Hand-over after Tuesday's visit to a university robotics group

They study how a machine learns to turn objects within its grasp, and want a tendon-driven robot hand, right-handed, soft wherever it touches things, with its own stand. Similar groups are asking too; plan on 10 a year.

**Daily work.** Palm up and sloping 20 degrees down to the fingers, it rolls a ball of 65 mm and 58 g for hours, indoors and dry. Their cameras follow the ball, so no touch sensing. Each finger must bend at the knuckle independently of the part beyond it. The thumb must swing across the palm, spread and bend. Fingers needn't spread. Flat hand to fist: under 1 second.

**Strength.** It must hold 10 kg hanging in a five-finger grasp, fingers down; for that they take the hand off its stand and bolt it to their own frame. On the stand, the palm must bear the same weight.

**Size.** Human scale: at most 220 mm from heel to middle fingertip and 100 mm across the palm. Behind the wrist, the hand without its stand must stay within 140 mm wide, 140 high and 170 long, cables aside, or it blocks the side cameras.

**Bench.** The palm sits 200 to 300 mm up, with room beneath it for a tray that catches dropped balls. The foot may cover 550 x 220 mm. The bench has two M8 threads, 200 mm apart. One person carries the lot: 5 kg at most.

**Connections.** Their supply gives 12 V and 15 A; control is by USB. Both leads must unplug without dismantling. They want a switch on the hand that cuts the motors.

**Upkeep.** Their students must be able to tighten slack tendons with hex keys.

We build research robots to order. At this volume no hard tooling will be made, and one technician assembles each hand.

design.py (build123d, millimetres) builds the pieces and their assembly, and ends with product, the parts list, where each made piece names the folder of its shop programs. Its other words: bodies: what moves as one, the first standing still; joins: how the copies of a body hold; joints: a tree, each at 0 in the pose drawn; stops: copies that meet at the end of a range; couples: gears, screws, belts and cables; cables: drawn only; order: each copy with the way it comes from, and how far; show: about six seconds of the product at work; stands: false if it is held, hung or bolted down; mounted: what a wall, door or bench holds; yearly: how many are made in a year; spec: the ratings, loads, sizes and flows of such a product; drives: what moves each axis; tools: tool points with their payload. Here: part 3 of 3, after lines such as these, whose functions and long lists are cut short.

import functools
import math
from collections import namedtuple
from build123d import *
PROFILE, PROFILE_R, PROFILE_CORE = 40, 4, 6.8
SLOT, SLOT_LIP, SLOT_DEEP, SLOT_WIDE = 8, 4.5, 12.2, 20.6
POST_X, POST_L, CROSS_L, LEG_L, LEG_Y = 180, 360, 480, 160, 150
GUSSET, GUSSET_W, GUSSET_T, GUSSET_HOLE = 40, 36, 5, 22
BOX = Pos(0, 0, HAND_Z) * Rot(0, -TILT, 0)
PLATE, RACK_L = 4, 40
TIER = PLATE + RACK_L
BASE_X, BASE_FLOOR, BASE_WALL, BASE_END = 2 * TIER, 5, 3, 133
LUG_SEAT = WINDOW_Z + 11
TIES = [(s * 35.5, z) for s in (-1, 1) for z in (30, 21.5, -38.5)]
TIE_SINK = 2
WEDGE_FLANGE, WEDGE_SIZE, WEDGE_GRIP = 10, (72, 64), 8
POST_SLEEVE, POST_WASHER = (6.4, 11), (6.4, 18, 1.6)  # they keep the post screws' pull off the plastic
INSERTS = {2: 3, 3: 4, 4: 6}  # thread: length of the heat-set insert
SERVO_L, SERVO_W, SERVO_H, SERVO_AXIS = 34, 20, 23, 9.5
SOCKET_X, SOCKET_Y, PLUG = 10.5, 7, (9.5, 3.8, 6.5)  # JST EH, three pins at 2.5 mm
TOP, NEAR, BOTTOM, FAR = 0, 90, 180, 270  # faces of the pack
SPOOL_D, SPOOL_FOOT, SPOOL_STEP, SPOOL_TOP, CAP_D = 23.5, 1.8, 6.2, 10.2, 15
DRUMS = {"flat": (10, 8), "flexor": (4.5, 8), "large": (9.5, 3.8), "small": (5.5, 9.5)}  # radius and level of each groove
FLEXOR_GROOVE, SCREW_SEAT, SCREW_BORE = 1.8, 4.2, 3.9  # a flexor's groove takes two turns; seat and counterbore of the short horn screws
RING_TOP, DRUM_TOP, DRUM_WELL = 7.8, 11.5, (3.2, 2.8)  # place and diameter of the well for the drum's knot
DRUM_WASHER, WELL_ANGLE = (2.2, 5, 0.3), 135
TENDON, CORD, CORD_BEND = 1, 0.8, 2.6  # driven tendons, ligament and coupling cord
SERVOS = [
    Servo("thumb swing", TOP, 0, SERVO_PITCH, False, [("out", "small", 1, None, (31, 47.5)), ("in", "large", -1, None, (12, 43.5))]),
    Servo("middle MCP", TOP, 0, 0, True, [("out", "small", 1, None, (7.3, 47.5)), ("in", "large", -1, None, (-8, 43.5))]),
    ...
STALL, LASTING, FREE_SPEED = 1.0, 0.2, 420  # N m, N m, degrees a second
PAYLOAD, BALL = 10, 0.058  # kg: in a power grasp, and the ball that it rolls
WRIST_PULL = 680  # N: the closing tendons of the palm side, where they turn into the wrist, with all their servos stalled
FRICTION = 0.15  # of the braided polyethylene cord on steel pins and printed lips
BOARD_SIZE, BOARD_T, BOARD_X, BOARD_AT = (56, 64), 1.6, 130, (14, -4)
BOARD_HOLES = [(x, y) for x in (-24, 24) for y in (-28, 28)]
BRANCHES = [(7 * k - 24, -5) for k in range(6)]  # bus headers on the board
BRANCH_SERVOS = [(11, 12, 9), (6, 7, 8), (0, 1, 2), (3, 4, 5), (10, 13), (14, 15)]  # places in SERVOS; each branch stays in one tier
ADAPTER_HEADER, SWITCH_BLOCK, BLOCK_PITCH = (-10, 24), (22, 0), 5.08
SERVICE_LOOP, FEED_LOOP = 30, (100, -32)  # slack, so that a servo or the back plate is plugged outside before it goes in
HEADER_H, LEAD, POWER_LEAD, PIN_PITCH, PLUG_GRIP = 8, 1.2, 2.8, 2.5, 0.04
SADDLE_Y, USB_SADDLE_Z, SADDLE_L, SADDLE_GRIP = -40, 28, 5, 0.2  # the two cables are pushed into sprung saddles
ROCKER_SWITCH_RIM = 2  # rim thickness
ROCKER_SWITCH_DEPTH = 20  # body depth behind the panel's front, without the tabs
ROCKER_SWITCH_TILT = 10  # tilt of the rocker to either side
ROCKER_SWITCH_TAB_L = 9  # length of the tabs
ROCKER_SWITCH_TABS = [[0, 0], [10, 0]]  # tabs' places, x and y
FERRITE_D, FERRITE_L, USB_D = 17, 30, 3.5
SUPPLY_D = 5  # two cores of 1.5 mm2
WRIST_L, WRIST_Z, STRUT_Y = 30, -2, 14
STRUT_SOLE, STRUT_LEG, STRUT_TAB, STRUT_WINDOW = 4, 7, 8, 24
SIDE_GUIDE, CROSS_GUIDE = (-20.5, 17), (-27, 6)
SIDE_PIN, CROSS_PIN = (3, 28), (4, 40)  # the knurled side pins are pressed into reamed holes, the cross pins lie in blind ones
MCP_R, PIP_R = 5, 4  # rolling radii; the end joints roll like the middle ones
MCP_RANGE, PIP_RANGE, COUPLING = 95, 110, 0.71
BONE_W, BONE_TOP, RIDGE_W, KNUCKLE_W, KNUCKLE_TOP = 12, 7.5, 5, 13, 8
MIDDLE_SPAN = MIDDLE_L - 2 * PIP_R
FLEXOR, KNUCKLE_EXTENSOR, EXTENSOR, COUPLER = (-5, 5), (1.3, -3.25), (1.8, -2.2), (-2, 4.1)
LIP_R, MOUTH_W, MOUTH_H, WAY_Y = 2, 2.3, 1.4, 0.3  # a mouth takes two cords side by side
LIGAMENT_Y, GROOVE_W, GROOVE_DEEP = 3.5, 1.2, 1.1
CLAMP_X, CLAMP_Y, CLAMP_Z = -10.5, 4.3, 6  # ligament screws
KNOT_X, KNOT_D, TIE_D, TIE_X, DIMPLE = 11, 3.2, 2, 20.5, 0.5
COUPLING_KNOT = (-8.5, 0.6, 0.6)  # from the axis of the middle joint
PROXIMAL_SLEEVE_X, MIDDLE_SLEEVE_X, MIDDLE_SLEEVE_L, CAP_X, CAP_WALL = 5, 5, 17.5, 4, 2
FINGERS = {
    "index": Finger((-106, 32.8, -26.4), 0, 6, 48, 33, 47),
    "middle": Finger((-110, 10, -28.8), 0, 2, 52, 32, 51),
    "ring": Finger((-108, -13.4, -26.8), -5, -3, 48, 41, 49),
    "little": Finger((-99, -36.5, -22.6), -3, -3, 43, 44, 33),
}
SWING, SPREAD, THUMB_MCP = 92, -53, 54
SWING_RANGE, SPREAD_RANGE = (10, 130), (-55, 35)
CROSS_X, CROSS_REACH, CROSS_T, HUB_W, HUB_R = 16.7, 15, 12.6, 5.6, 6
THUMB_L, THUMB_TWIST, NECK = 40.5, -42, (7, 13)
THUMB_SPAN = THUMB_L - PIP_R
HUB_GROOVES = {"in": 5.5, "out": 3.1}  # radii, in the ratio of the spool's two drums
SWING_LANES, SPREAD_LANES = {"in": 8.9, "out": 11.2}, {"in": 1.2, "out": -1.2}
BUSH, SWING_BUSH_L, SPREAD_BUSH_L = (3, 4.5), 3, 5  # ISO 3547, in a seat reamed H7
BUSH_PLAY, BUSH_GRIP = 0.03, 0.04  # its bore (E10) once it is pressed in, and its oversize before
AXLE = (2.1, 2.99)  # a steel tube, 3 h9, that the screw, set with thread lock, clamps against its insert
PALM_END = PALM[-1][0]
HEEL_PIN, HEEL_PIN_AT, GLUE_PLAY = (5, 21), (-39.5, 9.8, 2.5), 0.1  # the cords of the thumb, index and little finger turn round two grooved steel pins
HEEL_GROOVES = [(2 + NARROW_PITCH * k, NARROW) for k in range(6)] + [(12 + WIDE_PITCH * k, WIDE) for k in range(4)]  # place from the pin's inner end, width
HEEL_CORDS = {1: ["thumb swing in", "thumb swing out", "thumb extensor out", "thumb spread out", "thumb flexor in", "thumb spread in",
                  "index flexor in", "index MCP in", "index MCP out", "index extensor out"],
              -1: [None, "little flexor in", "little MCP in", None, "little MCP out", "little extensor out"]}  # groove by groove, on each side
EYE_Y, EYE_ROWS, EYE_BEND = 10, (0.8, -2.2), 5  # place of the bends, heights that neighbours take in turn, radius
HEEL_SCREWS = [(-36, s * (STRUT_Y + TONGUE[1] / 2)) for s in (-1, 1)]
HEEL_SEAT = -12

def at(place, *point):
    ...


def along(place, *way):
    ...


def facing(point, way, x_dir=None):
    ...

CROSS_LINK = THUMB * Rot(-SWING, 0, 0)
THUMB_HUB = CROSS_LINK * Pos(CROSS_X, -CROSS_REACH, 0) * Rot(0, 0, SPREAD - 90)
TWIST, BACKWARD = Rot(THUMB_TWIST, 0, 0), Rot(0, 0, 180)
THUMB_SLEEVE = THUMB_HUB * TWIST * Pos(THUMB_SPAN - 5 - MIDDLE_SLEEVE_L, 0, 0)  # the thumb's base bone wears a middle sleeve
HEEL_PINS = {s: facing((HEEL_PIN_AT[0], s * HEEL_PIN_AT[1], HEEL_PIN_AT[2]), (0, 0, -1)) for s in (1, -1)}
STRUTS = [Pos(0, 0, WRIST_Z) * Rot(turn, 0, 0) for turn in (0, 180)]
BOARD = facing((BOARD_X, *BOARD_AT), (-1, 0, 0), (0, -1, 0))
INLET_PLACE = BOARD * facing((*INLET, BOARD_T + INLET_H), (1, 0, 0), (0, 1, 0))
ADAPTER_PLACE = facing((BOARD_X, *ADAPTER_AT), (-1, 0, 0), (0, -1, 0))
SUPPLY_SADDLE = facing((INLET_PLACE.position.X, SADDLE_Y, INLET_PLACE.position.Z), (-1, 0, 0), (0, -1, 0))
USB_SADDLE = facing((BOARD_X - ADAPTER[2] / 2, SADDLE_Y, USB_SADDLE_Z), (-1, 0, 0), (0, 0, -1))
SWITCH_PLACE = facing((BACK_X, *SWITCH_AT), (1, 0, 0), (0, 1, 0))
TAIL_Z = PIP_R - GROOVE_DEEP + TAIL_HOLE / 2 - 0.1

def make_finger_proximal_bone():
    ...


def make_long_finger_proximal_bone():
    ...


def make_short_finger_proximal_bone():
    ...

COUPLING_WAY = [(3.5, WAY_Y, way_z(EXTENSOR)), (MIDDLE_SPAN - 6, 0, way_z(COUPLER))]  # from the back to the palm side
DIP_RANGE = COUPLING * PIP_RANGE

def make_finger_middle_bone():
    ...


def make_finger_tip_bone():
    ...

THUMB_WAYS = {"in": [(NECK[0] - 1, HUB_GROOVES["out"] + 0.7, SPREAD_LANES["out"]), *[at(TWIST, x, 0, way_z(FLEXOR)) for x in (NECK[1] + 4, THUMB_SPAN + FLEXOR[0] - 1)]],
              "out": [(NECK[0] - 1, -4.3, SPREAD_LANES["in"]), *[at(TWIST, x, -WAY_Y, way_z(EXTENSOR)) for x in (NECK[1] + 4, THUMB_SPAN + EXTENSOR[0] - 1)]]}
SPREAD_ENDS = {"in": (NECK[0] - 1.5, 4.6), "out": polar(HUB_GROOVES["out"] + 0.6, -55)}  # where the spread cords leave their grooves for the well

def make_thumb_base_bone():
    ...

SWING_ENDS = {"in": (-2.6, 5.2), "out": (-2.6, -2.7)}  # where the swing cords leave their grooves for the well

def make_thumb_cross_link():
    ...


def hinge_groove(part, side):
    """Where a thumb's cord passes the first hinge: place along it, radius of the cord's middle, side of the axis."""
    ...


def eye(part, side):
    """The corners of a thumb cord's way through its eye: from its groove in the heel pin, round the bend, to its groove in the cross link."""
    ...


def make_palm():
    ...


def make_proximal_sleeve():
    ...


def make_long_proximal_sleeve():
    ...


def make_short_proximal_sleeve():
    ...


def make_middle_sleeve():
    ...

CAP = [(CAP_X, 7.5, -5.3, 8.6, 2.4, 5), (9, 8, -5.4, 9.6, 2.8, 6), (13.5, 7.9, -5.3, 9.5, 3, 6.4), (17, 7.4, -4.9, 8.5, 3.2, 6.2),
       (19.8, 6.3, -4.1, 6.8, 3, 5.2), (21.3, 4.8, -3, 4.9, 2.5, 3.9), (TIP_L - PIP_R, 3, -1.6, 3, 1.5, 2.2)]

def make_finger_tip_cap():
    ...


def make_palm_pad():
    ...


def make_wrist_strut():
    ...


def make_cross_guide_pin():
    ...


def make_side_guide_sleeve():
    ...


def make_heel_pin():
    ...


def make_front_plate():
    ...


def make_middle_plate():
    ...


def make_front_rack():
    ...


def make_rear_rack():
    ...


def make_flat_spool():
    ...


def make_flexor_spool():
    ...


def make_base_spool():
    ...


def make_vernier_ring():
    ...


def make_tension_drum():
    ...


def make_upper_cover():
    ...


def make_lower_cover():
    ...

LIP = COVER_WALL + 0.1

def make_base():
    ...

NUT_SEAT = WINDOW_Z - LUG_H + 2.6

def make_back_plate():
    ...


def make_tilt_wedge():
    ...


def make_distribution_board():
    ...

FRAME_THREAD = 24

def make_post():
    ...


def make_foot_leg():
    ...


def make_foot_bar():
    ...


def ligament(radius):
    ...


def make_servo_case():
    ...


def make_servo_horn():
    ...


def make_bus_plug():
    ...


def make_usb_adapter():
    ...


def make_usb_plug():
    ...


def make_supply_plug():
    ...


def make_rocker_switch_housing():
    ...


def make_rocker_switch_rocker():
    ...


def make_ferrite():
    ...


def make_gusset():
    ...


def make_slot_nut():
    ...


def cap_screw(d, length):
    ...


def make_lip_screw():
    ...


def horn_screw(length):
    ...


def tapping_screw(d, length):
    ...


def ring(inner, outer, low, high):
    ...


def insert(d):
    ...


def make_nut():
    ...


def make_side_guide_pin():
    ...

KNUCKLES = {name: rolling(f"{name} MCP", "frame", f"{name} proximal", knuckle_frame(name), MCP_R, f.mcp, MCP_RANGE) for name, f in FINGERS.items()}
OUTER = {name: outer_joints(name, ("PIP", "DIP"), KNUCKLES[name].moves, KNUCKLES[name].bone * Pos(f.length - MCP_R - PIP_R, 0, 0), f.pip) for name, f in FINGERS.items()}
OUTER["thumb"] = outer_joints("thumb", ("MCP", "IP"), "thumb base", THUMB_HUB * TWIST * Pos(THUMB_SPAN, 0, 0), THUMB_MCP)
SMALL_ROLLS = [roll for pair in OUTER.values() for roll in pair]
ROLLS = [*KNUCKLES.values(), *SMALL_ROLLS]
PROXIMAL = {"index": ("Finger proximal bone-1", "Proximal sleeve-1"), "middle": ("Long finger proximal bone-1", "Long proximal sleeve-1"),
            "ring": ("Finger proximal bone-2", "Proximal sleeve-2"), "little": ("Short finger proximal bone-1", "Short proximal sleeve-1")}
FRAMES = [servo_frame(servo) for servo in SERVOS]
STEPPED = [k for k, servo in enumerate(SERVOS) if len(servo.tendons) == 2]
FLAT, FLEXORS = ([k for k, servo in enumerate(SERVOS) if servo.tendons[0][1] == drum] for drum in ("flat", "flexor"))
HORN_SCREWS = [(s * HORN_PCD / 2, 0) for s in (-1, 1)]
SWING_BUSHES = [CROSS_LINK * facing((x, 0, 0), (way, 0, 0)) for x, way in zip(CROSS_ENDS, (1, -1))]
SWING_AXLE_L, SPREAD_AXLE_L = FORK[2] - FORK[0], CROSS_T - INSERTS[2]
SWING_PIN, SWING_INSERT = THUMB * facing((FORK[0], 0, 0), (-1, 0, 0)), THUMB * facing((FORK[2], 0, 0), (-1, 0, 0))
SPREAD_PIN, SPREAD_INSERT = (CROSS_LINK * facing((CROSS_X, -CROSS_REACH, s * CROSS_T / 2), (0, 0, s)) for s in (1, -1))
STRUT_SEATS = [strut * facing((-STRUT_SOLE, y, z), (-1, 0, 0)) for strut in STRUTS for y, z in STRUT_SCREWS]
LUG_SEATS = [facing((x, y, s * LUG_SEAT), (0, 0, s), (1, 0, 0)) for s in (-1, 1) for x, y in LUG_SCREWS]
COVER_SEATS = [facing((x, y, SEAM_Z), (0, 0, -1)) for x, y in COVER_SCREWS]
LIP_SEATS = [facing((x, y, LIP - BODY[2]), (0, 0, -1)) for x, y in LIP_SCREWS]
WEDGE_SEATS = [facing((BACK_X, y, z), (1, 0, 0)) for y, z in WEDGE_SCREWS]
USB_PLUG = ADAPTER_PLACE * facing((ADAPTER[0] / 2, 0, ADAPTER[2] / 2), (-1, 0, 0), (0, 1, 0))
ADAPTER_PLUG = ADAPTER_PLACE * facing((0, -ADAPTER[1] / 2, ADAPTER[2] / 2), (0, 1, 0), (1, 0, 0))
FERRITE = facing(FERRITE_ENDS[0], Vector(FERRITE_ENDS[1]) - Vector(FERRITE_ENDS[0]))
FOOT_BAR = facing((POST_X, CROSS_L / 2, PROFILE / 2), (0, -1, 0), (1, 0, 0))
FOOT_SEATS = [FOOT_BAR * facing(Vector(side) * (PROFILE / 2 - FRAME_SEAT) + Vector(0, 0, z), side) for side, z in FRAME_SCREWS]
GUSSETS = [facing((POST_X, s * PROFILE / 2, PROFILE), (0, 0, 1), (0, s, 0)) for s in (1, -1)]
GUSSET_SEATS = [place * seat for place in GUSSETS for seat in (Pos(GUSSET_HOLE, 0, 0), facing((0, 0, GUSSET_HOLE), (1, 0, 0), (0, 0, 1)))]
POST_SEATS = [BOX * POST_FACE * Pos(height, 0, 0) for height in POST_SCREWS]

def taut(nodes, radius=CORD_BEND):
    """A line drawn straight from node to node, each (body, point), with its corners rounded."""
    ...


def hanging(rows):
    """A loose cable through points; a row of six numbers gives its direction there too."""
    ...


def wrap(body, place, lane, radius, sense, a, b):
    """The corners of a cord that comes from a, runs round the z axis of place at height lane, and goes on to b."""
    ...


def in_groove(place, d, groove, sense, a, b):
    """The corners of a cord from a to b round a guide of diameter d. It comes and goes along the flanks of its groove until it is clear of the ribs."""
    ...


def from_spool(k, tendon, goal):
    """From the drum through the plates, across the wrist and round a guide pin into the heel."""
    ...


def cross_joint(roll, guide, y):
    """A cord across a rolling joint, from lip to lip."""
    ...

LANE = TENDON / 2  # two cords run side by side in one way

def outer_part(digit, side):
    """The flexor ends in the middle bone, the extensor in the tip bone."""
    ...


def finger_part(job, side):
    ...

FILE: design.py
def thumb_part(job, side):
    part = job.split()[1]
    (lane, reach, passes), (entry, bend, goal) = hinge_groove(part, side), eye(part, side)
    before, after = (bend - entry).normalized(), (goal - bend).normalized()
    turn = math.radians(before.get_angle(after))
    half = EYE_BEND * (math.tan(turn / 2) - math.tan(turn / 4))
    window = bend + after * half
    nodes, hub = [("frame", bend - before * half), ("frame", window)], CROSS_LINK * facing((0, 0, 0), (1, 0, 0), (0, 1, 0))
    if part == "swing":
        end = at(hub, *SWING_ENDS[side], lane)
        return nodes + wrap("thumb cross link", hub, lane, reach, passes, window, end) + [("thumb cross link", end)]
    groove = side if part == "spread" else {"in": "out", "out": "in"}[side]
    radius, sense, level = HUB_GROOVES[groove] + LANE + 0.05, -1 if side == "in" else 1, SPREAD_LANES[groove]
    leave = at(CROSS_LINK, lane, -5.5, passes * 1.4)
    neck = at(THUMB_HUB, *(SPREAD_ENDS[side] if part == "spread" else (NECK[0] - 1.5, -sense * min(radius + 0.1, 4.6))), level)
    nodes += wrap("thumb cross link", hub, lane, reach, passes, window, leave) + [("thumb cross link", leave)]
    if passes * level < 0:  # over the rim into the deep groove
        leave = at(CROSS_LINK, lane + 0.5, -8.6, level + 0.2)
        nodes.append(("thumb cross link", leave))
    nodes += wrap("thumb base", THUMB_HUB, level, radius, sense, leave, neck) + [("thumb base", neck)]
    if part == "spread":
        return nodes
    return nodes + [("thumb base", at(THUMB_HUB, *THUMB_WAYS[side][1]))] + outer_part("thumb", side)


def tendon(k, row):
    """Its corners, from the spool to the knot."""
    job = SERVOS[k].job
    digit, rest = job.split()[0], (thumb_part if job.startswith("thumb") else finger_part)(job, row[0])
    side, goal = {"thumb": 1, "index": 1, "little": -1}.get(digit), rest[0][1]
    if side is None:
        return from_spool(k, row, goal) + rest
    pin, groove = HEEL_PINS[side], HEEL_GROOVES[HEEL_CORDS[side].index(f"{job} {row[0]}")]
    before = from_spool(k, row, at(pin, 0, 0, groove[0]) - Vector(0, side * HEEL_PIN[0] / 2, 0))
    return before + in_groove(pin, HEEL_PIN[0], groove, side, before[-1][1], goal) + rest


def coupling_cord(digit):
    """Over the back of the middle joint and the palm side of the end joint, so that the one bends the other."""
    first, last = OUTER[digit]
    nodes = [(first.on, at(first.base, *COUPLING_KNOT)), (first.on, at(first.base, 0, LANE, EXTENSOR[1])), *cross_joint(first, EXTENSOR, LANE)]
    nodes += [(first.moves, at(first.bone, *p)) for p in COUPLING_WAY]
    return taut(nodes + cross_joint(last, COUPLER, 0) + [(last.moves, at(last.bone, KNOT_X, 0, COUPLER[1]))])


def ligament_tails():
    """The ends of the ligaments, along the bones' grooves to their screws or knots."""
    palm_z, back_z, tails = TAIL_Z, GROOVE_DEEP - PIP_R - LANE, []
    bones = [(k.moves, k.bone, 1, FINGERS[name].length - MCP_R - PIP_R) for name, k in KNUCKLES.items()]
    bones += [(first.moves, first.bone, 0, MIDDLE_SPAN) for first, _ in OUTER.values()] + [(last.moves, last.bone, 0, KNOT_X - 1) for _, last in OUTER.values()]
    bones += [("thumb base", THUMB_HUB * TWIST, NECK[1] + 2, THUMB_SPAN)]
    for y in (-LIGAMENT_Y, LIGAMENT_Y):
        for body, place, x0, x1 in bones:
            tails += [taut([(body, at(place, x0 + 2.5, y, z)), (body, at(place, x1 - 2, y, z))]) for z in (palm_z, back_z)]
        for k in KNUCKLES.values():
            tails.append(taut([("frame", at(k.base, x, y, z)) for x, z in ((2.2, 4.9), (-4, CLAMP_Z + 0.6), (CLAMP_X + 2.2, CLAMP_Z + 0.6))]))
    return tails


def socket(k, s):
    return FRAMES[k] * Pos(SOCKET_X, s * SOCKET_Y, -SERVO_H)


def chained(branch):
    """The sockets of one branch in the order of the bus: in and out of each servo, but only in at the last."""
    gap = lambda a, b: (socket(*a).position - socket(*b).position).length
    sockets = [max([(branch[0], s) for s in (-1, 1)], key=lambda a: gap(a, (branch[1], 0)))]
    for k in branch[1:]:
        sockets.append((sockets[-1][0], -sockets[-1][1]))
        sockets.append(min([(k, s) for s in (-1, 1)], key=lambda b: gap(sockets[-1], b)))
    return sockets


CHAINS = [chained(branch) for branch in BRANCH_SERVOS]
CORE_LANES = [(11.5, -4), (2, -11.5), (0, 11.5), (5, 11.5), (7, -2), (-11.5, -4)]
PLUGS = [plug for chain in CHAINS for plug in chain]

def three_cores(way, first, last):
    """Ground, 12 V and data side by side along way, from a row of pins that lies along first to one that lies along last."""
    way = [Vector(p) for p in way]
    runs = [(b - a).normalized() for a, b in zip(way, way[1:])]
    longest = max(range(len(runs)), key=lambda k: (way[k + 1] - way[k]).length)

    def carried(side, steps):
        sides = [side * PIN_PITCH]
        for a, b in zip(steps, steps[1:]):
            sides.append((side - a * (side.dot(a + b) / a.dot(a + b))) * (LEAD + 0.05))
            side -= (a + b) * (2 * side.dot(a + b) / (a + b).dot(a + b))
        return sides, side

    (onward, arrives), (back, _) = carried(first, runs), carried(last, [-run for run in runs[::-1]])
    sides = onward[:longest + 1] + [side * math.copysign(1, arrives.dot(last)) for side in back[::-1][longest:]]
    return [taut([("frame", p + side * k) for p, side in zip(way, sides)], 3.05 * LEAD) for k in (-1, 0, 1)]


def bus_leads():
    leads, out, row = [], lambda plug, depth: at(socket(*plug), 0, 0, -depth), Vector(1, 0, 0)
    header_top, header_row = lambda header, up: at(BOARD, *header, BOARD_T + HEADER_H + up), along(BOARD, 0, 1, 0)
    for chain, (y, z), header in zip(CHAINS, CORE_LANES, BRANCHES):
        corner, above, (x, low) = out(chain[0], 5.5), header_top(header, 7), FEED_LOOP
        way = [out(chain[0], 0), corner, (corner.X, y, z), (x, y, z), (x, above.Y, low), (above.X, above.Y, low), above, header_top(header, 0)]
        leads += three_cores(way, row, header_row)
        for a, b in zip(chain[1::2], chain[2::2]):
            beside = SERVOS[a[0]].face in (NEAR, FAR)
            first, last = (out(plug, 6 if beside else 8) for plug in (a, b))
            middle, half = (first + last) / 2, Vector(0, last.Y - first.Y, last.Z - first.Z).normalized() * 6.5
            tip = Vector(max(first.X, last.X) + SERVICE_LOOP, 0.45 * middle.Y, 4 if beside else 0.7 * middle.Z)
            leads += three_cores([out(a, 0), first, tip - half, tip + half, last, out(b, 0)], row, row)
    turn, above = at(ADAPTER_PLUG, 0, 0, -6), header_top(ADAPTER_HEADER, 10)
    way = [ADAPTER_PLUG.position, turn, (above.X, turn.Y, turn.Z), above, header_top(ADAPTER_HEADER, 0)]
    return leads + three_cores(way, along(ADAPTER_PLUG, 1, 0, 0), along(BOARD, 1, 0, 0))


def switch_leads():
    leads = []
    for tab, s in zip(ROCKER_SWITCH_TABS, (1, -1)):
        tab = at(SWITCH_PLACE, *tab, -ROCKER_SWITCH_DEPTH - ROCKER_SWITCH_TAB_L)
        end = at(BOARD, SWITCH_BLOCK[0] + 4.5, SWITCH_BLOCK[1] + s * BLOCK_PITCH / 2, BOARD_T + 4)
        way = [tab, tab - Vector(10, 0, 0), (tab.X - 10, tab.Y, end.Z), (end.X, tab.Y, end.Z), end]
        leads.append(taut([("frame", p) for p in way], 3.1 * POWER_LEAD))
    return leads


def down_the_post(deep, top, bottom, aside, d):
    """In the post's slot, then behind the gusset and the foot bar out onto the bench."""
    y = deep - PROFILE / 2
    rows = [(POST_X, -25, top + 45, 0, 0.15, -1), (POST_X, y, top, 0, 0, -1), (POST_X, y, bottom, 0, 0, -1), (POST_X + 1, -25, bottom - 34, 0.15, -0.4, -1),
            (POST_X + 25, aside, 76, 0.4, 0, -1), (POST_X + 46, aside, 18), (POST_X + 85, aside, d / 2 + 0.1, 1, 0, 0)]
    return [(*at(BOX.inverse(), *row[:3]), *(along(BOX.inverse(), *row[3:]) if row[3:] else ())) for row in rows]


def supply_cord():
    axis = along(FERRITE, 0, 0, 1)
    rows = [(*INLET_PLACE.position, 0, -1, 0), (*at(SUPPLY_SADDLE, 3, 0, 0), 0, -1, 0), (120, -57, 13, -0.7, -0.7, 0), (104, -67, 6, -0.55, -0.35, -0.75), (97, -73, -14, 0.05, -0.25, -1),
            (*FERRITE.position, *axis), (*at(FERRITE, 0, 0, FERRITE_L), *axis),
            (164, -81, -42), (176, -67, -35), (175, -53, -25), (161, -38, -4), (166, -28, 16), (188, -24, 24), (205, -25, 8), (197, -26, -20)]
    return hanging(rows + down_the_post(8, 250, 150, -30, SUPPLY_D))


def usb_cable():
    rows = [(*at(USB_PLUG, 0, 0, -17), 0, -1, 0), *[(*at(USB_SADDLE, s * SADDLE_L / 2, 0, 0), 0, 0, -1) for s in (-1, 1)], (116, -40.5, 9), (108, -45, -2), (104, -53, -14), (109, -63, -24), (124, -70, -27), (148, -70, -20), (172, -70, -9),
            (178, -66, 8), (168, -55, 20), (156, -41, 13), (159, -31, 0), (172, -30, -14), (176, -30, -38)]
    return hanging(rows + down_the_post(2.3, 232, 170, -36, USB_D))


def travel(guide, angle):
    """The length of cord that a rolling joint gives up from straight to angle; an extensor's is negative."""
    (x, z), half, radius = guide, math.radians(angle / 2), LIP_R + TENDON / 2
    return 2 * (x * (math.cos(half) - 1) + (z + radius) * math.sin(half) - radius * half)


def spool_ratio(servo):
    """Degrees of the spool for each degree of the hinge that it drives, as a mean over the range."""
    side, drum, sense = servo.tendons[-1][:3]
    part, drum_r = servo.job.split()[1], DRUMS[drum][0] + TENDON / 2
    if part in ("swing", "spread"):
        return round(-sense * (HUB_GROOVES[side] + TENDON / 2) / drum_r, 2)
    limit = MCP_RANGE if part == "MCP" else PIP_RANGE
    cord = travel(FLEXOR, limit) if side == "in" else travel(EXTENSOR, PIP_RANGE) + travel(EXTENSOR, DIP_RANGE)
    return round(-sense * math.degrees(cord / drum_r) / (limit / 2), 2)


def pull_left(k):
    """The share of a servo's pull that friction leaves at its joint, by the capstan law over every corner of the closing tendon."""
    servo = SERVOS[k]
    digit, part = servo.job.split()
    body = {"MCP": f"{digit} proximal", "swing": "thumb cross link", "spread": "thumb base"}.get(part, f"{digit} middle")
    nodes = tendon(k, servo.tendons[-1])
    points = [p for _, p in nodes[:[name for name, _ in nodes].index(body) + 1]]
    turn = sum((b - a).get_angle(c - b) for a, b, c in zip(points, points[1:], points[2:]))
    return math.exp(-FRICTION * math.radians(turn))


def driven_joint(servo):
    digit, part = servo.job.split()
    return OUTER[digit][0].name if part in ("flexor", "extensor") else servo.job


# ---------------------------------------------------------------- Assembly
if __name__ == "__main__":
    proximal, proximal_sleeve = make_finger_proximal_bone(), make_proximal_sleeve()
    middle_bone, middle_sleeve, tip_bone, tip_cap = make_finger_middle_bone(), make_middle_sleeve(), make_finger_tip_bone(), make_finger_tip_cap()
    knuckle_ligament, ligament_loop = ligament(MCP_R), ligament(PIP_R)
    servo_case, servo_horn, bus_plug = make_servo_case(), make_servo_horn(), make_bus_plug()
    flat_spool, flexor_spool = make_flat_spool(), make_flexor_spool()
    base_spool, vernier_ring, tension_drum = make_base_spool(), make_vernier_ring(), make_tension_drum()
    strut, leg, slot_nut, nut = make_wrist_strut(), make_foot_leg(), make_slot_nut(), make_nut()
    bush = BUSH[0] + BUSH_PLAY, BUSH[1] + BUSH_GRIP
    swing_bush, drum_washer = ring(*bush, 0, SWING_BUSH_L), ring(*DRUM_WASHER[:2], 0, DRUM_WASHER[2])
    gusset, lip_screw, short_screw, long_screw = make_gusset(), make_lip_screw(), horn_screw(4), horn_screw(8)
    inserts = {d: insert(d) for d in INSERTS}
    screws = {size: cap_screw(*size) for size in ((2, 6), (2, 8), (2, 12), (2, 25), (3, 8), (3, 10), (3, 20), (3, 50), (4, 16), (6, 16), (6, 20), (8, 45))}
    tapping = {size: tapping_screw(*size) for size in ((2.9, 9.5), (2.9, 13))}
    side_pin, side_sleeve, cross_pin, heel_pin = make_side_guide_pin(), make_side_guide_sleeve(), make_cross_guide_pin(), make_heel_pin()
    post_sleeve, post_washer = ring(*POST_SLEEVE, 0, WEDGE_GRIP), ring(*POST_WASHER[:2], 0, POST_WASHER[2])
    sides, sleeve_at = (-LIGAMENT_Y, LIGAMENT_Y), Pos(PROXIMAL_SLEEVE_X, 0, 0)
    assembly = Compound(children=[
        FOOT_BAR * make_foot_bar(),  # Foot bar-1
        *[facing((POST_X - PROFILE / 2, s * LEG_Y, PROFILE / 2), (-1, 0, 0), (0, 1, 0)) * leg for s in (1, -1)],  # Foot leg
        Pos(POST_X, 0, PROFILE) * make_post(),  # Post-1
        *[seat * screws[8, 45] for seat in FOOT_SEATS],  # Frame screw
        *[place * gusset for place in GUSSETS],  # Gusset
        *[seat * Pos(0, 0, GUSSET_T) * screws[6, 16] for seat in GUSSET_SEATS],  # Gusset screw
        *[seat * Pos(0, 0, -SLOT_LIP) * slot_nut for seat in GUSSET_SEATS + POST_SEATS],  # Slot nut
        *[seat * post_sleeve for seat in POST_SEATS],  # Post sleeve
        *[seat * Pos(0, 0, WEDGE_GRIP) * post_washer for seat in POST_SEATS],  # Post washer
        *[seat * Pos(0, 0, WEDGE_GRIP + POST_WASHER[2]) * screws[6, 20] for seat in POST_SEATS],  # Post screw
        BOX * make_tilt_wedge(),  # Tilt wedge-1
        *[BOX * seat * Pos(0, 0, WEDGE_FLANGE) * screws[4, 16] for seat in WEDGE_SEATS],  # Wedge screw
        *[BOX * seat * inserts[4] for seat in WEDGE_SEATS],  # Insert M4
        BOX * make_back_plate(),  # Back plate-1
        BOX * BOARD * make_distribution_board(),  # Distribution board-1
        BOX * ADAPTER_PLACE * make_usb_adapter(),  # USB adapter-1
        BOX * USB_PLUG * make_usb_plug(),  # USB plug-1
        *[BOX * BOARD * Pos(*p, BOARD_T) * tapping[2.9, 9.5] for p in BOARD_HOLES],  # Board screw
        BOX * INLET_PLACE * make_supply_plug(),  # Supply plug-1
        BOX * SWITCH_PLACE * make_rocker_switch_housing(),  # Stop switch housing-1
        BOX * SWITCH_PLACE * make_rocker_switch_rocker(),  # Stop switch rocker-1
        BOX * FERRITE * make_ferrite(),  # Ferrite-1
        BOX * make_base(),  # Base-1
        *[BOX * seat * screws[3, 20] for seat in LUG_SEATS],  # Lug screw
        *[BOX * seat * Pos(0, 0, NUT_SEAT - LUG_SEAT - 2.4) * nut for seat in LUG_SEATS],  # Nut
        *[BOX * facing((BASE_X + BASE_FLOOR, y, z), (1, 0, 0)) * screws[3, 10] for y, z in TIES],  # Rack screw
        *[BOX * facing((TIE_SINK, y, z), (-1, 0, 0)) * screws[3, 50] for y, z in TIES],  # Tie bolt
        BOX * Pos(TIER + PLATE, 0, 0) * make_rear_rack(),  # Rear rack-1
        BOX * Pos(TIER, 0, 0) * make_middle_plate(),  # Middle plate-1
        BOX * Pos(PLATE, 0, 0) * make_front_rack(),  # Front rack-1
        BOX * make_front_plate(),  # Front plate-1
        *[BOX * frame * servo_case for frame in FRAMES],  # Servo case
        *[BOX * frame * servo_horn for frame in FRAMES],  # Servo horn
        *[BOX * place * bus_plug for place in [*(socket(*plug) for plug in PLUGS), ADAPTER_PLUG]],  # Bus plug
        *[BOX * FRAMES[k] * flat_spool for k in FLAT],  # Flat spool
        *[BOX * FRAMES[k] * Pos(*p, SPOOL_TOP - 2) * long_screw for k in FLAT for p in HORN_SCREWS],  # Flat spool screw
        *[BOX * FRAMES[k] * flexor_spool for k in FLEXORS],  # Flexor spool
        *[BOX * FRAMES[k] * Pos(*p, SCREW_SEAT) * short_screw for k in FLEXORS for p in HORN_SCREWS],  # Flexor spool screw
        *[BOX * FRAMES[k] * base_spool for k in STEPPED],  # Base spool
        *[BOX * FRAMES[k] * Pos(*p, SCREW_SEAT) * short_screw for k in STEPPED for p in HORN_SCREWS],  # Base spool screw
        *[BOX * FRAMES[k] * vernier_ring for k in STEPPED],  # Vernier ring
        *[BOX * FRAMES[k] * tension_drum for k in STEPPED],  # Tension drum
        *[BOX * FRAMES[k] * Pos(0, 0, DRUM_TOP) * drum_washer for k in STEPPED],  # Drum washer
        *[BOX * FRAMES[k] * Pos(0, 0, DRUM_TOP + DRUM_WASHER[2]) * screws[2, 8] for k in STEPPED],  # Drum screw
        BOX * make_upper_cover(),  # Upper cover-1
        BOX * make_lower_cover(),  # Lower cover-1
        *[BOX * seat * Pos(0, 0, 4) * screws[3, 8] for seat in COVER_SEATS],  # Cover screw
        *[BOX * seat * Pos(0, 0, LIP) * lip_screw for seat in LIP_SEATS],  # Lip screw
        *[BOX * seat * inserts[3] for seat in COVER_SEATS + LIP_SEATS],  # Insert M3
        *[BOX * seat * Pos(0, 0, -STRUT_SOLE - PLATE) * Rot(180, 0, 0) * inserts[3] for seat in STRUT_SEATS],  # Insert M3
        *[BOX * facing((x, y, z), (way, 0, 0)) * inserts[3] for x, way in ((TIER + PLATE, -1), (BASE_X, 1)) for y, z in TIES],  # Insert M3
        *[BOX * place * strut for place in STRUTS],  # Wrist strut
        *[BOX * seat * screws[3, 8] for seat in STRUT_SEATS],  # Strut screw
        *[BOX * place * Pos(*SIDE_GUIDE, -SIDE_PIN[1] / 2) * side_pin for place in STRUTS],  # Side guide pin
        *[BOX * place * Pos(*SIDE_GUIDE, 0) * side_sleeve for place in STRUTS],  # Side guide sleeve
        *[BOX * place * facing((CROSS_GUIDE[0], 0, CROSS_GUIDE[1]), (0, 1, 0)) * cross_pin for place in STRUTS],  # Cross guide pin
        BOX * make_palm(),  # Palm-1
        BOX * make_palm_pad(),  # Palm pad-1
        *[BOX * place * heel_pin for place in HEEL_PINS.values()],  # Heel pin
        *[BOX * facing((x, y, HEEL_SEAT), (0, 0, -1)) * tapping[2.9, 13] for x, y in HEEL_SCREWS],  # Heel screw
        *[BOX * k.base * Pos(CLAMP_X, s * CLAMP_Y, CLAMP_Z) * screws[2, 6] for k in KNUCKLES.values() for s in (-1, 1)],  # Ligament screw
        *[BOX * KNUCKLES[name].bone * proximal for name in ("index", "ring")],  # Finger proximal bone
        BOX * KNUCKLES["middle"].bone * make_long_finger_proximal_bone(),  # Long finger proximal bone-1
        BOX * KNUCKLES["little"].bone * make_short_finger_proximal_bone(),  # Short finger proximal bone-1
        *[BOX * KNUCKLES[name].bone * sleeve_at * proximal_sleeve for name in ("index", "ring")],  # Proximal sleeve
        BOX * KNUCKLES["middle"].bone * sleeve_at * make_long_proximal_sleeve(),  # Long proximal sleeve-1
        BOX * KNUCKLES["little"].bone * sleeve_at * make_short_proximal_sleeve(),  # Short proximal sleeve-1
        *[BOX * first.bone * middle_bone for first, _ in OUTER.values()],  # Finger middle bone
        *[BOX * place * middle_sleeve for place in [*(first.bone * Pos(MIDDLE_SLEEVE_X, 0, 0) for first, _ in OUTER.values()), THUMB_SLEEVE]],  # Middle sleeve
        *[BOX * last.bone * tip_bone for _, last in OUTER.values()],  # Finger tip bone
        *[BOX * last.bone * tip_cap for _, last in OUTER.values()],  # Finger tip cap
        *[BOX * roll.link * Pos(0, y, 0) * knuckle_ligament for roll in KNUCKLES.values() for y in sides],  # Knuckle ligament
        *[BOX * roll.link * Pos(0, y, 0) * ligament_loop for roll in SMALL_ROLLS for y in sides],  # Ligament
        BOX * CROSS_LINK * make_thumb_cross_link(),  # Thumb cross link-1
        BOX * THUMB_HUB * make_thumb_base_bone(),  # Thumb base bone-1
        *[BOX * place * swing_bush for place in SWING_BUSHES],  # Swing bush
        BOX * THUMB_HUB * ring(*bush, -SPREAD_BUSH_L / 2, SPREAD_BUSH_L / 2),  # Spread bush-1
        BOX * SWING_PIN * ring(*AXLE, -SWING_AXLE_L, 0),  # Swing axle-1
        BOX * SPREAD_PIN * ring(*AXLE, -SPREAD_AXLE_L, 0),  # Spread axle-1
        BOX * SWING_PIN * screws[2, 25],  # Swing pin-1
        BOX * SPREAD_PIN * screws[2, 12],  # Spread pin-1
        *[BOX * place * inserts[2] for place in (SWING_INSERT, SPREAD_INSERT)],  # Insert M2
        *[BOX * FRAMES[k] * Pos(0, 0, SPOOL_STEP) * inserts[2] for k in STEPPED],  # Insert M2
    ])


# ---------------------------------------------------------------- Product
def copies(name, first, last=None):
    return [f"{name}-{n}" for n in range(first, (last or first) + 1)]


def pair(name, k):
    return copies(name, 2 * k + 1, 2 * k + 2)


def ligaments_of(roll):
    k = [r.name for r in ROLLS].index(roll.name)
    return pair("Knuckle ligament", k) if k < len(KNUCKLES) else pair("Ligament", k - len(KNUCKLES))


def spool_layers(k):
    """What goes on a servo's horn, from the horn outward."""
    for name, servos in (("Flat spool", FLAT), ("Flexor spool", FLEXORS)):
        if k in servos:
            return [copies(name, servos.index(k) + 1), pair(f"{name} screw", servos.index(k))]
    n = STEPPED.index(k)
    return [copies("Base spool", n + 1), copies("Insert M2", n + 3), pair("Base spool screw", n), *[copies(name, n + 1) for name in ("Vernier ring", "Tension drum", "Drum washer", "Drum screw")]]


def bodies():
    table = {"frame": ["Foot bar-1"], **{KNUCKLES[name].moves: list(PROXIMAL[name]) for name in FINGERS}}
    table["thumb cross link"] = ["Thumb cross link-1", *copies("Swing bush", 1, 2), "Spread axle-1", "Spread pin-1", "Insert M2-2"]
    table["stop rocker"] = ["Stop switch rocker-1"]
    table["thumb base"] = ["Thumb base bone-1", "Spread bush-1", "Middle sleeve-6"]
    for n, (first, last) in enumerate(OUTER.values(), 1):
        table[first.moves], table[last.moves] = [f"Finger middle bone-{n}", f"Middle sleeve-{n}"], [f"Finger tip bone-{n}", f"Finger tip cap-{n}"]
    table |= {f"{roll.name} ligaments": ligaments_of(roll) for roll in ROLLS}
    return table | {f"{servo.job} spool": [f"Servo horn-{k + 1}", *sum(spool_layers(k), [])] for k, servo in enumerate(SERVOS)}


def hinge(name, on, moves, place, axis, span=None):
    joint = {"name": name, "type": "hinge", "on": on, "moves": moves, "at": list(at(BOX * place, 0, 0, 0)), "axis": list(along(BOX * place, *axis))}
    return joint | ({"range": [round(v, 2) for v in span]} if span else {})


def joints():
    table = [hinge("thumb swing", "frame", "thumb cross link", CROSS_LINK * Pos(CROSS_X, 0, 0), (-1, 0, 0), [v - SWING for v in SWING_RANGE]),
             hinge("thumb spread", "thumb cross link", "thumb base", THUMB_HUB, (0, 0, 1), [v - SPREAD for v in SPREAD_RANGE])]
    table.append(hinge("motor stop", "frame", "stop rocker", SWITCH_PLACE * Pos(0, 0, ROCKER_SWITCH_RIM / 2), (0, 1, 0), (0, 2 * ROCKER_SWITCH_TILT))
                 | {"holds_by": ["Stop switch rocker-1", "Stop switch housing-1"]})
    for roll in ROLLS:  # each hinge has half the joint's range
        span, link = (-roll.angle / 2, (roll.limit - roll.angle) / 2), f"{roll.name} ligaments"
        table += [hinge(f"{roll.name} roll", roll.on, link, roll.base, (0, -1, 0), span), hinge(roll.name, link, roll.moves, roll.bone, (0, -1, 0), span)]
    return table + [hinge(f"{servo.job} spool", "frame", f"{servo.job} spool", frame, (0, 0, 1)) for servo, frame in zip(SERVOS, FRAMES)]


def stops():
    bone = {"frame": "Palm-1"} | {body: names[0] for body, names in bodies().items() if body != "frame"}
    return [{"joint": roll.name, "at": round(-roll.angle / 2, 2), "between": [bone[roll.on], bone[roll.moves]]} for roll in [*KNUCKLES.values(), *[first for first, _ in OUTER.values()]]]


def couples():
    # The cords cross the joints as chords, so the ratios are means: an end joint follows at 0.61 half way and 0.71 at full bend
    # A "roll" is tied by the joint's ligaments, not by a tendon
    # A spool follows its own joint only; the controller adds what its tendon gains over the other joints on its way
    table = [(last.name, first.name, COUPLING) for first, last in OUTER.values()] + [(f"{roll.name} roll", roll.name, 1) for roll in ROLLS]
    table += [(f"{servo.job} spool", driven_joint(servo), spool_ratio(servo)) for servo in SERVOS]
    return [{"follows": follows, "drive": drive, "ratio": ratio, "cable": True} for follows, drive, ratio in table]


def drives():
    # One for each of the eleven axes. The five extensor servos pull against the flexor servos and aren't listed
    # A rolling joint is rated on its half angle: the whole joint turns twice as fast with half the torque
    table = []
    for k, servo in enumerate(SERVOS):
        (digit, part), ratio = servo.job.split(), abs(spool_ratio(servo))
        if part != "extensor":
            gain = ratio * pull_left(k)
            table.append({"joint": driven_joint(servo), "by": [f"Servo case-{k + 1}", f"Servo horn-{k + 1}"], "rated": round(LASTING * gain, 2),
                          "peak": round(STALL * gain, 2), "speed": round(FREE_SPEED / ratio, -1)})
            if part == "flexor":
                table[-1]["with"] = "thumb spread" if digit == "thumb" else f"{digit} MCP"
            if part == "spread":
                table[-1]["with"] = "thumb swing"
    return table


def joins():
    # The caps and the pad's closed band are stretched on too, and two studs of each drop into pockets
    pressed = [*PROXIMAL.values(), ("Insert M2-1", "Palm-1"), ("Insert M2-2", "Thumb cross link-1"), ("USB plug-1", "USB adapter-1"), (f"Bus plug-{len(PLUGS) + 1}", "USB adapter-1")]
    pressed += [*[(f"Middle sleeve-{n}", f"Finger middle bone-{n}") for n in range(1, 6)], ("Middle sleeve-6", "Thumb base bone-1")]
    pressed += [(f"Bus plug-{n}", f"Servo case-{k + 1}") for n, (k, _) in enumerate(PLUGS, 1)]
    pressed += [(f"Insert M2-{n + 2}", f"Base spool-{n}") for n in range(1, len(STEPPED) + 1)]
    pressed += [(f"Side guide pin-{n}", f"Wrist strut-{n}") for n in (1, 2)]
    for name, first, last, host in (("Insert M3", 1, 4, "Upper cover"), ("Insert M3", 5, 6, "Base"), ("Insert M3", 7, 10, "Front plate"), ("Insert M3", 11, 22, "Rear rack"), ("Insert M4", 1, 4, "Back plate"),
                                    ("Swing bush", 1, 2, "Thumb cross link"), ("Spread bush", 1, 1, "Thumb base bone")):
        pressed += [(copy, f"{host}-1") for copy in copies(name, first, last)]
    snapped = [("Stop switch housing-1", "Back plate-1"), ("USB adapter-1", "Back plate-1"), ("Palm pad-1", "Palm-1"), *[(f"Finger tip cap-{n}", f"Finger tip bone-{n}") for n in range(1, 6)]]
    snapped += [(f"Servo case-{k + 1}", "Rear rack-1" if servo.tier else "Front rack-1") for k, servo in enumerate(SERVOS)]
    return [[*two, "press"] for two in pressed] + [[*two, "snap"] for two in snapped] + [[pin, "Palm-1", "glue"] for pin in copies("Heel pin", 1, 2)]


def put(names, place=None, way=(0, 0, 1), travel=30):
    """A step; way is given in the frame of place, which stands in the box's frame."""
    names = [names] if isinstance(names, str) else names
    return {"put": names} | ({} if place is None else {"from": [round(v, 4) for v in along(BOX * place, *way)], "travel": travel})


def group(name, steps, place, way=(0, 0, 1), travel=30):
    return [{"group": name, "steps": steps}, put(f"@{name}", place, way, travel)]


HERE, ROOM = Location(), BOX.inverse()
FRONT, REAR, BELOW = (-1, 0, 0), (1, 0, 0), (0, 0, -1)


def tier_steps(tier, rack_name):
    steps, own = [put(rack_name)], [k for k, servo in enumerate(SERVOS) if servo.tier == tier]
    if tier:
        steps += [put(copies("Insert M3", 11, 16), HERE, FRONT, 8), put(copies("Insert M3", 17, 22), HERE, REAR, 8)]
    for k in own:
        plugs = [f"Bus plug-{n}" for n, plug in enumerate(PLUGS, 1) if plug[0] == k]
        steps += group(f"{SERVOS[k].job} servo", [put([f"Servo case-{k + 1}", f"Servo horn-{k + 1}"]), put(plugs, FRAMES[k], BELOW, 10)], FRAMES[k])
    return steps + [put(layer, FRAMES[k], travel=15) for k in own for layer in spool_layers(k)]


def laced(roll, bone, skin, travel):
    # A sleeve is rolled back again while the next joint's cords are tied under it
    return [put(bone, roll.bone, REAR, 15), {"put": ligaments_of(roll), "in_place": "threaded"}, put(skin, roll.bone, REAR, travel)]


def hand_steps():
    link = [put("Thumb cross link-1"), put("Insert M2-2", SPREAD_INSERT, travel=6), *[put(f"Swing bush-{n}", place, BELOW, 6) for n, place in enumerate(SWING_BUSHES, 1)]]
    link += group("thumb base", [put("Thumb base bone-1"), put("Spread bush-1", THUMB_HUB, travel=8), put("Middle sleeve-6", THUMB_SLEEVE, REAR)], THUMB_HUB, REAR, 20)
    link += [put("Spread axle-1", SPREAD_PIN, travel=15), put("Spread pin-1", SPREAD_PIN, travel=15)]
    steps = [put("Palm-1"), put("Insert M2-1", SWING_INSERT, travel=4), put(copies("Heel pin", 1, 2), HERE, BELOW), *[put(pair("Ligament screw", k), roll.base, travel=10) for k, roll in enumerate(KNUCKLES.values())]]
    steps += [{"put": ["Palm pad-1"], "in_place": "opened"}, *group("thumb", link, CROSS_LINK, (0, -1, 0), 20), put("Swing axle-1", SWING_PIN), put("Swing pin-1", SWING_PIN)]
    for n, (digit, (first, last)) in enumerate(OUTER.items(), 1):
        if digit in KNUCKLES:
            steps += laced(KNUCKLES[digit], *PROXIMAL[digit], 50)
        steps += laced(first, f"Finger middle bone-{n}", f"Middle sleeve-{n}", 30) + laced(last, f"Finger tip bone-{n}", f"Finger tip cap-{n}", 22)
    return steps


def order():
    # Cords go in with each bone, leads with each servo, and the tendons are tied and tensioned before the covers go on; these are no steps here
    stand = [put("Foot bar-1"), put("Post-1", ROOM), put("Frame screw-1", ROOM, BELOW, 50), put(copies("Foot leg", 1, 2), ROOM, FRONT), put(copies("Frame screw", 2, 3), ROOM, REAR, 50),
             put(copies("Slot nut", 5, 6), ROOM, travel=POST_L)]
    for n, s in ((1, 1), (2, -1)):
        stand += [put(f"Slot nut-{2 * n - 1}", ROOM, (0, s, 0), CROSS_L / 2), put(f"Slot nut-{2 * n}", ROOM, travel=POST_L), put(f"Gusset-{n}", ROOM, (0, s, 1)),
                  put(f"Gusset screw-{2 * n - 1}", ROOM), put(f"Gusset screw-{2 * n}", ROOM, (0, s, 0))]
    stand += [put("Tilt wedge-1", ROOM, FRONT), put(copies("Post sleeve", 1, 2), ROOM, FRONT, 60), put(copies("Post washer", 1, 2), ROOM, FRONT, 60), put(copies("Post screw", 1, 2), ROOM, FRONT, 60)]
    back = [put("Back plate-1"), put(copies("Insert M4", 1, 4), HERE, REAR, 10), put(["Stop switch housing-1", "Stop switch rocker-1"], HERE, REAR), put(copies("Nut", 1, 2), HERE, travel=8),
            put(copies("Nut", 3, 4), HERE, BELOW, 8), put("Distribution board-1", HERE, FRONT),
            *group("adapter", [put("USB adapter-1"), put("USB plug-1", USB_PLUG, BELOW, 10), put(f"Bus plug-{len(PLUGS) + 1}", ADAPTER_PLUG, BELOW, 10)], HERE, FRONT),
            put(copies("Board screw", 1, 4), HERE, FRONT)]
    struts = [put("Wrist strut-1"), put(copies("Cross guide pin", 1, 2), HERE, (0, -1, 0), 10), put("Wrist strut-2", HERE, (0, -1, 0), 10)]
    for n, place in enumerate(STRUTS, 1):
        struts += [put(f"Side guide sleeve-{n}", place, (0, 1, 0), 15), put(f"Side guide pin-{n}", place)]
    wrist = [put("Front plate-1"), put(copies("Insert M3", 7, 10), HERE, REAR, 8), *group("struts", struts, HERE, FRONT), put(copies("Strut screw", 1, 4), HERE, FRONT, 12)]
    pack = [put("Base-1"), put(copies("Insert M3", 5, 6), HERE, BELOW, 8), *group("rear tier", tier_steps(1, "Rear rack-1"), HERE, FRONT), put(copies("Rack screw", 1, 6), HERE, REAR, 15),
            put("Middle plate-1", HERE, FRONT), *group("front tier", tier_steps(0, "Front rack-1"), HERE, FRONT), *group("wrist", wrist, HERE, FRONT), put(copies("Tie bolt", 1, 6), HERE, FRONT, 55),
            *group("back", back, HERE, REAR), put(copies("Lug screw", 1, 2), HERE, BELOW, 40), put(copies("Lug screw", 3, 4), HERE, travel=40),
            *group("hand", hand_steps(), HERE, FRONT, 20), put(copies("Heel screw", 1, 2), HERE, BELOW),
            *group("upper cover", [put("Upper cover-1"), put(copies("Insert M3", 1, 4), HERE, BELOW, 8)], HERE, travel=100),
            put("Lower cover-1", HERE, BELOW, 40), put(copies("Cover screw", 1, 4) + copies("Lip screw", 1, 2), HERE, BELOW, 35)]
    plug_in = {"put": ["Supply plug-1"], "path": [list(along(BOX, *move)) for move in ((0, -7, 0), (-12, 0, 0), (0, -50, 0))]}  # through the side window, past its saddle
    return [*stand, *group("robot", pack, HERE, FRONT), put(copies("Wedge screw", 1, 4), HERE, REAR, 20), plug_in, put("Ferrite-1", HERE, (0, -1, 0))]


def pose(mcp, pip, swing, spread, thumb, seconds):
    move = {"thumb swing": swing - SWING, "thumb spread": spread - SPREAD, "thumb MCP": (thumb - THUMB_MCP) / 2}
    for (name, finger), a, b in zip(FINGERS.items(), mcp, pip):
        move |= {f"{name} MCP": (a - finger.mcp) / 2, f"{name} PIP": (b - finger.pip) / 2}
    return {"move": move, "seconds": seconds}


def made(folder, material, finish):
    return {"folder": folder, "material": material, "finish": finish}


def thread(d, pitch, start, end, male=False):
    return {"male": male, "d": d, "pitch": pitch, "from": list(start), "to": list(end)}


# The profile is sold anodised; its cut ends and holes stay bare.
BONE, SKIN, BLACK, ALLOY = ("PLA", "#f2eee4 plastic"), ("silicone", "#e6e0c8 plastic"), ("PETG", "black plastic"), ("aluminium 6063-T6", "anodised aluminium")
MADE = {BONE: ["Palm", "Finger proximal bone", "Long finger proximal bone", "Short finger proximal bone", "Finger middle bone", "Finger tip bone", "Thumb cross link", "Thumb base bone"],
        SKIN: ["Palm pad", "Proximal sleeve", "Long proximal sleeve", "Short proximal sleeve", "Middle sleeve", "Finger tip cap"],
        BLACK: ["Wrist strut", "Front plate", "Middle plate", "Front rack", "Rear rack", "Flat spool", "Flexor spool", "Base spool", "Vernier ring", "Tension drum", "Upper cover", "Lower cover", "Base", "Back plate", "Tilt wedge"],
        ALLOY: ["Post", "Foot bar", "Foot leg"], ("FR4", "#1d6b3a plastic"): ["Distribution board"],
        ("stainless steel 420", "steel"): ["Cross guide pin"], ("stainless steel 303", "steel"): ["Side guide sleeve", "Heel pin"]}
STANDARD = {"Frame screw": "ISO4762 M8x45", "Gusset screw": "ISO4762 M6x16", "Post screw": "ISO4762 M6x20", "Wedge screw": "ISO4762 M4x16", "Lug screw": "ISO4762 M3x20",
            "Tie bolt": "ISO4762 M3x50", "Rack screw": "ISO4762 M3x10", "Cover screw": "ISO4762 M3x8", "Strut screw": "ISO4762 M3x8", "Lip screw": "ISO7380 M3x6",
            "Drum screw": "ISO4762 M2x8", "Swing pin": "ISO4762 M2x25", "Spread pin": "ISO4762 M2x12",
            "Board screw": "TAPPING 2.9x9.5", "Heel screw": "TAPPING 2.9x13", "Nut": "ISO4032 M3", "Insert M2": "INSERT M2x3", "Insert M3": "INSERT M3x4", "Insert M4": "INSERT M4x6",
            "Drum washer": "ISO7089 M2"}
SERVO = "Dynamixel XC330-T288-T bus servo, 12 V 0.9 A, 1.0 N m at stall, 70 rpm, 288:1, with driver and magnetic absolute encoder"
SWITCH = "rectangular rocker switch 31 x 14, cut-out 28.5 x 11, 1-pole, 20 A at 14 V DC, tabs 6.3"
LACE = {"bought": "braided aramid cord 0.8 mm", "material": "aramid cord", "finish": "#d9b45a plastic", "grams": 0.05}
pieces = {name: made(name.lower().replace(" ", "_"), *kind) for kind, names in MADE.items() for name in names}
pieces |= {name: {"bought": size} for name, size in STANDARD.items()}

pieces |= {
    "Servo case": {"bought": SERVO, "finish": "black plastic", "grams": 22},
    "Servo horn": {"bought": SERVO, "finish": "black plastic", "grams": 1},
    "Supply plug": {"bought": "XT30U-F plug, keyed, 15 A, on a 1.5 m cord of 2 x 1.5 mm2", "material": "nylon", "finish": "#d9b21c plastic", "grams": 1.5},
    "Bus plug": {"bought": "JST EHR-3 plug on its lead, 3 A", "material": "nylon", "finish": "white plastic", "grams": 0.3},
    "USB adapter": {"bought": "Robotis U2D2 USB to half-duplex serial adapter, 5 V", "finish": "#20243c plastic", "grams": 9},
    "USB plug": {"bought": "micro-USB lead 1.5 m with a short moulded plug, 5 V 2 A", "finish": "black plastic", "grams": 2.5},
    "Stop switch housing": {"bought": SWITCH, "material": "pa66", "finish": "black plastic", "grams": 3},
    "Stop switch rocker": {"bought": SWITCH, "material": "pa66", "finish": "black plastic", "grams": 1},
    "Ferrite": {"bought": "snap-on ferrite sleeve 17 x 30 for a 5 mm cord", "finish": "black plastic", "grams": 16},
    "Gusset": {"bought": "die-cast angle bracket 40 x 40 for slot 8", "material": "aluminium", "finish": "aluminium", "grams": 42},
    "Slot nut": {"bought": "T-slot nut for profile, slot 8, M6, drop-in with ball, steel", "material": "mild steel", "finish": "zinc steel", "grams": 13.8,
                 "threads": [thread(6, 1, (0, 0, 1.2), (0, 0, -6.4))]},
    "Ligament screw": {"bought": "socket head thread-forming screw for plastics 2 x 6", "material": "stainless steel", "finish": "steel", "grams": 0.3,
                       "threads": [thread(2, -0.8, (0, 0, 0), (0, 0, -6), True)]},
    "Side guide pin": {"bought": "stainless pin 3 x 28, knurled at one end", "material": "stainless steel", "finish": "steel"},
    "Post sleeve": {"bought": "steel compression limiter for M6, 6.4 x 11 x 8", "material": "mild steel", "finish": "zinc steel"},
    "Post washer": {"bought": "wide washer M6 to ISO 7093, 6.4 x 18 x 1.6", "material": "mild steel", "finish": "zinc steel"},
    "Knuckle ligament": LACE, "Ligament": LACE,
}
for hinge_name, bush_l, axle_l in (("Swing", SWING_BUSH_L, SWING_AXLE_L), ("Spread", SPREAD_BUSH_L, SPREAD_AXLE_L)):
    pieces[f"{hinge_name} bush"] = {"bought": f"plain bush 3 x 4.5 x {bush_l} to ISO 3547, plastic, for an H7 seat", "material": "filled pa6 with solid lubricant", "finish": "dark grey plastic"}
    pieces[f"{hinge_name} axle"] = {"bought": f"stainless precision tube 2.1 x 3 h9 x {axle_l:g}", "material": "stainless steel", "finish": "steel"}
for name, length in (("Flat spool screw", 8), ("Flexor spool screw", 4), ("Base spool screw", 4)):
    pieces[name] = {"bought": f"pan head thread-forming screw for plastics 2 x {length}", "material": "stainless steel", "finish": "steel", "threads": [thread(2, -0.6, (0, 0, 0), (0, 0, -length), True)]}
for name in ("Tie bolt", "Cover screw", "Lip screw"):
    pieces[name]["finish"] = "blackened steel"
pieces["Drum screw"]["finish"] = "steel"
for name in ("Post", "Foot leg"):
    pieces[name]["threads"] = [thread(8, 1.25, (0, 0, 0), (0, 0, FRAME_THREAD))]

product = {
    "name": "Faive Hand, tendon-driven robot hand with rolling-contact joints",
    "yearly": 10,
    "pieces": pieces,
    "bodies": bodies(),
    "joins": joins(),
    "joints": joints(),
    "stops": stops(),
    "couples": couples(),
    "drives": drives(),
    "stands": False,
    "mounted": ["Foot bar-1", *copies("Foot leg", 1, 2)],  # bolted down through the foot bar
    # The 10 kg hangs in the hooked digits of a hand that points down: 59 N on each flexor, which its servo holds with 0.18 N m at most, and lifts with 0.48 (middle finger) to 0.90 (thumb).
    "tools": [{"on": "Palm pad-1", "at": list(at(BOX, -72, 0, -11)), "payload_kg": PAYLOAD},
              *[{"on": f"Finger tip cap-{n}", "at": list(at(BOX * last.bone, KNOT_X + 2.5, 0, CAP[2][3])), "payload_kg": BALL} for n, (_, last) in enumerate(OUTER.values(), 1)]],
    # 12 V, 15 A from an outside supply: supply cord with ferrite -> keyed inlet J1 -> main fuse of 15 A -> motor stop switch -> six fuses of 3 A -> headers J3 to J8.
    # Each header feeds up to three servos (0.9 A each at stall) by three-wire leads: ground, 12 V, data. Each servo holds its driver and its encoder.
    # All sixteen draw 14.4 A at stall. The fuses sit in clips. Both cables are plugged and clipped through the side window.
    # 5 V, 0.1 A from the computer: USB cable -> adapter -> header J9 -> the data wire of all branches. The hand has no brakes, fans or further sensors.
    "cables": [*[{"d": TENDON, "finish": "white plastic", "through": taut(tendon(k, row))} for k, servo in enumerate(SERVOS) for row in servo.tendons],
               *[{"d": CORD, "finish": "white plastic", "through": coupling_cord(digit)} for digit in OUTER],
               *[{"d": CORD, "finish": LACE["finish"], "through": tail} for tail in ligament_tails()],
               *[{"d": LEAD, "finish": "black rubber", "through": lead} for lead in bus_leads()],
               *[{"d": POWER_LEAD, "finish": "black rubber", "through": lead} for lead in switch_leads()],
               {"d": SUPPLY_D, "finish": "black rubber", "through": supply_cord()},
               {"d": USB_D, "finish": "black rubber", "through": usb_cable()}],
    "order": order(),
    "show": [{"move": {"motor stop": 2 * ROCKER_SWITCH_TILT}, "seconds": 0.2},
             pose((4, 4, 4, 4), (4, 4, 4, 4), 35, -10, 5, 1), pose((48, 48, 52, 58), (58, 58, 60, 60), 95, -42, 48, 1.1),
             pose((15, 30, 55, 68), (72, 65, 48, 30), 108, -45, 35, 0.9), pose((58, 48, 25, 12), (28, 42, 70, 80), 75, -35, 55, 0.9),
             pose((45, 15, 12, 10), (45, 20, 15, 10), 92, -5, 28, 1), pose(*zip(*[(f.mcp, f.pip) for f in FINGERS.values()]), SWING, SPREAD, THUMB_MCP, 0.9),
             {"move": {"motor stop": 0}, "seconds": 0.2}],
    "spec": {"grams": 1100 + 2450,
             "volts": 12, "watts": 40,  # lasting; 173 W at stall
             "loads": [*[{"on": "Palm-1", "newtons": round(9.81 * PAYLOAD), "way": list(way), "at": list(at(BOX, PALM_END, 0, -10))} for way in (along(BOX, -1, 0, 0), BELOW)],
                       {"on": "Cross guide pin-1", "newtons": WRIST_PULL, "way": list(along(BOX, 0.5, 0, 0.87)), "at": list(at(BOX, CROSS_GUIDE[0], 0, WRIST_Z + CROSS_GUIDE[1]))},
                       *[{"on": f"Finger middle bone-{n}", "newtons": round(9.81 * PAYLOAD / 4.5), "way": list(along(BOX * first.base, 1, 0, 0)), "at": list(at(BOX * first.bone, MIDDLE_SPAN / 2, 0, BONE_TOP))}
                         for n, (first, _) in enumerate(OUTER.values(), 1)]]},  # a hooked digit's share pulls along the bone before the hook
}
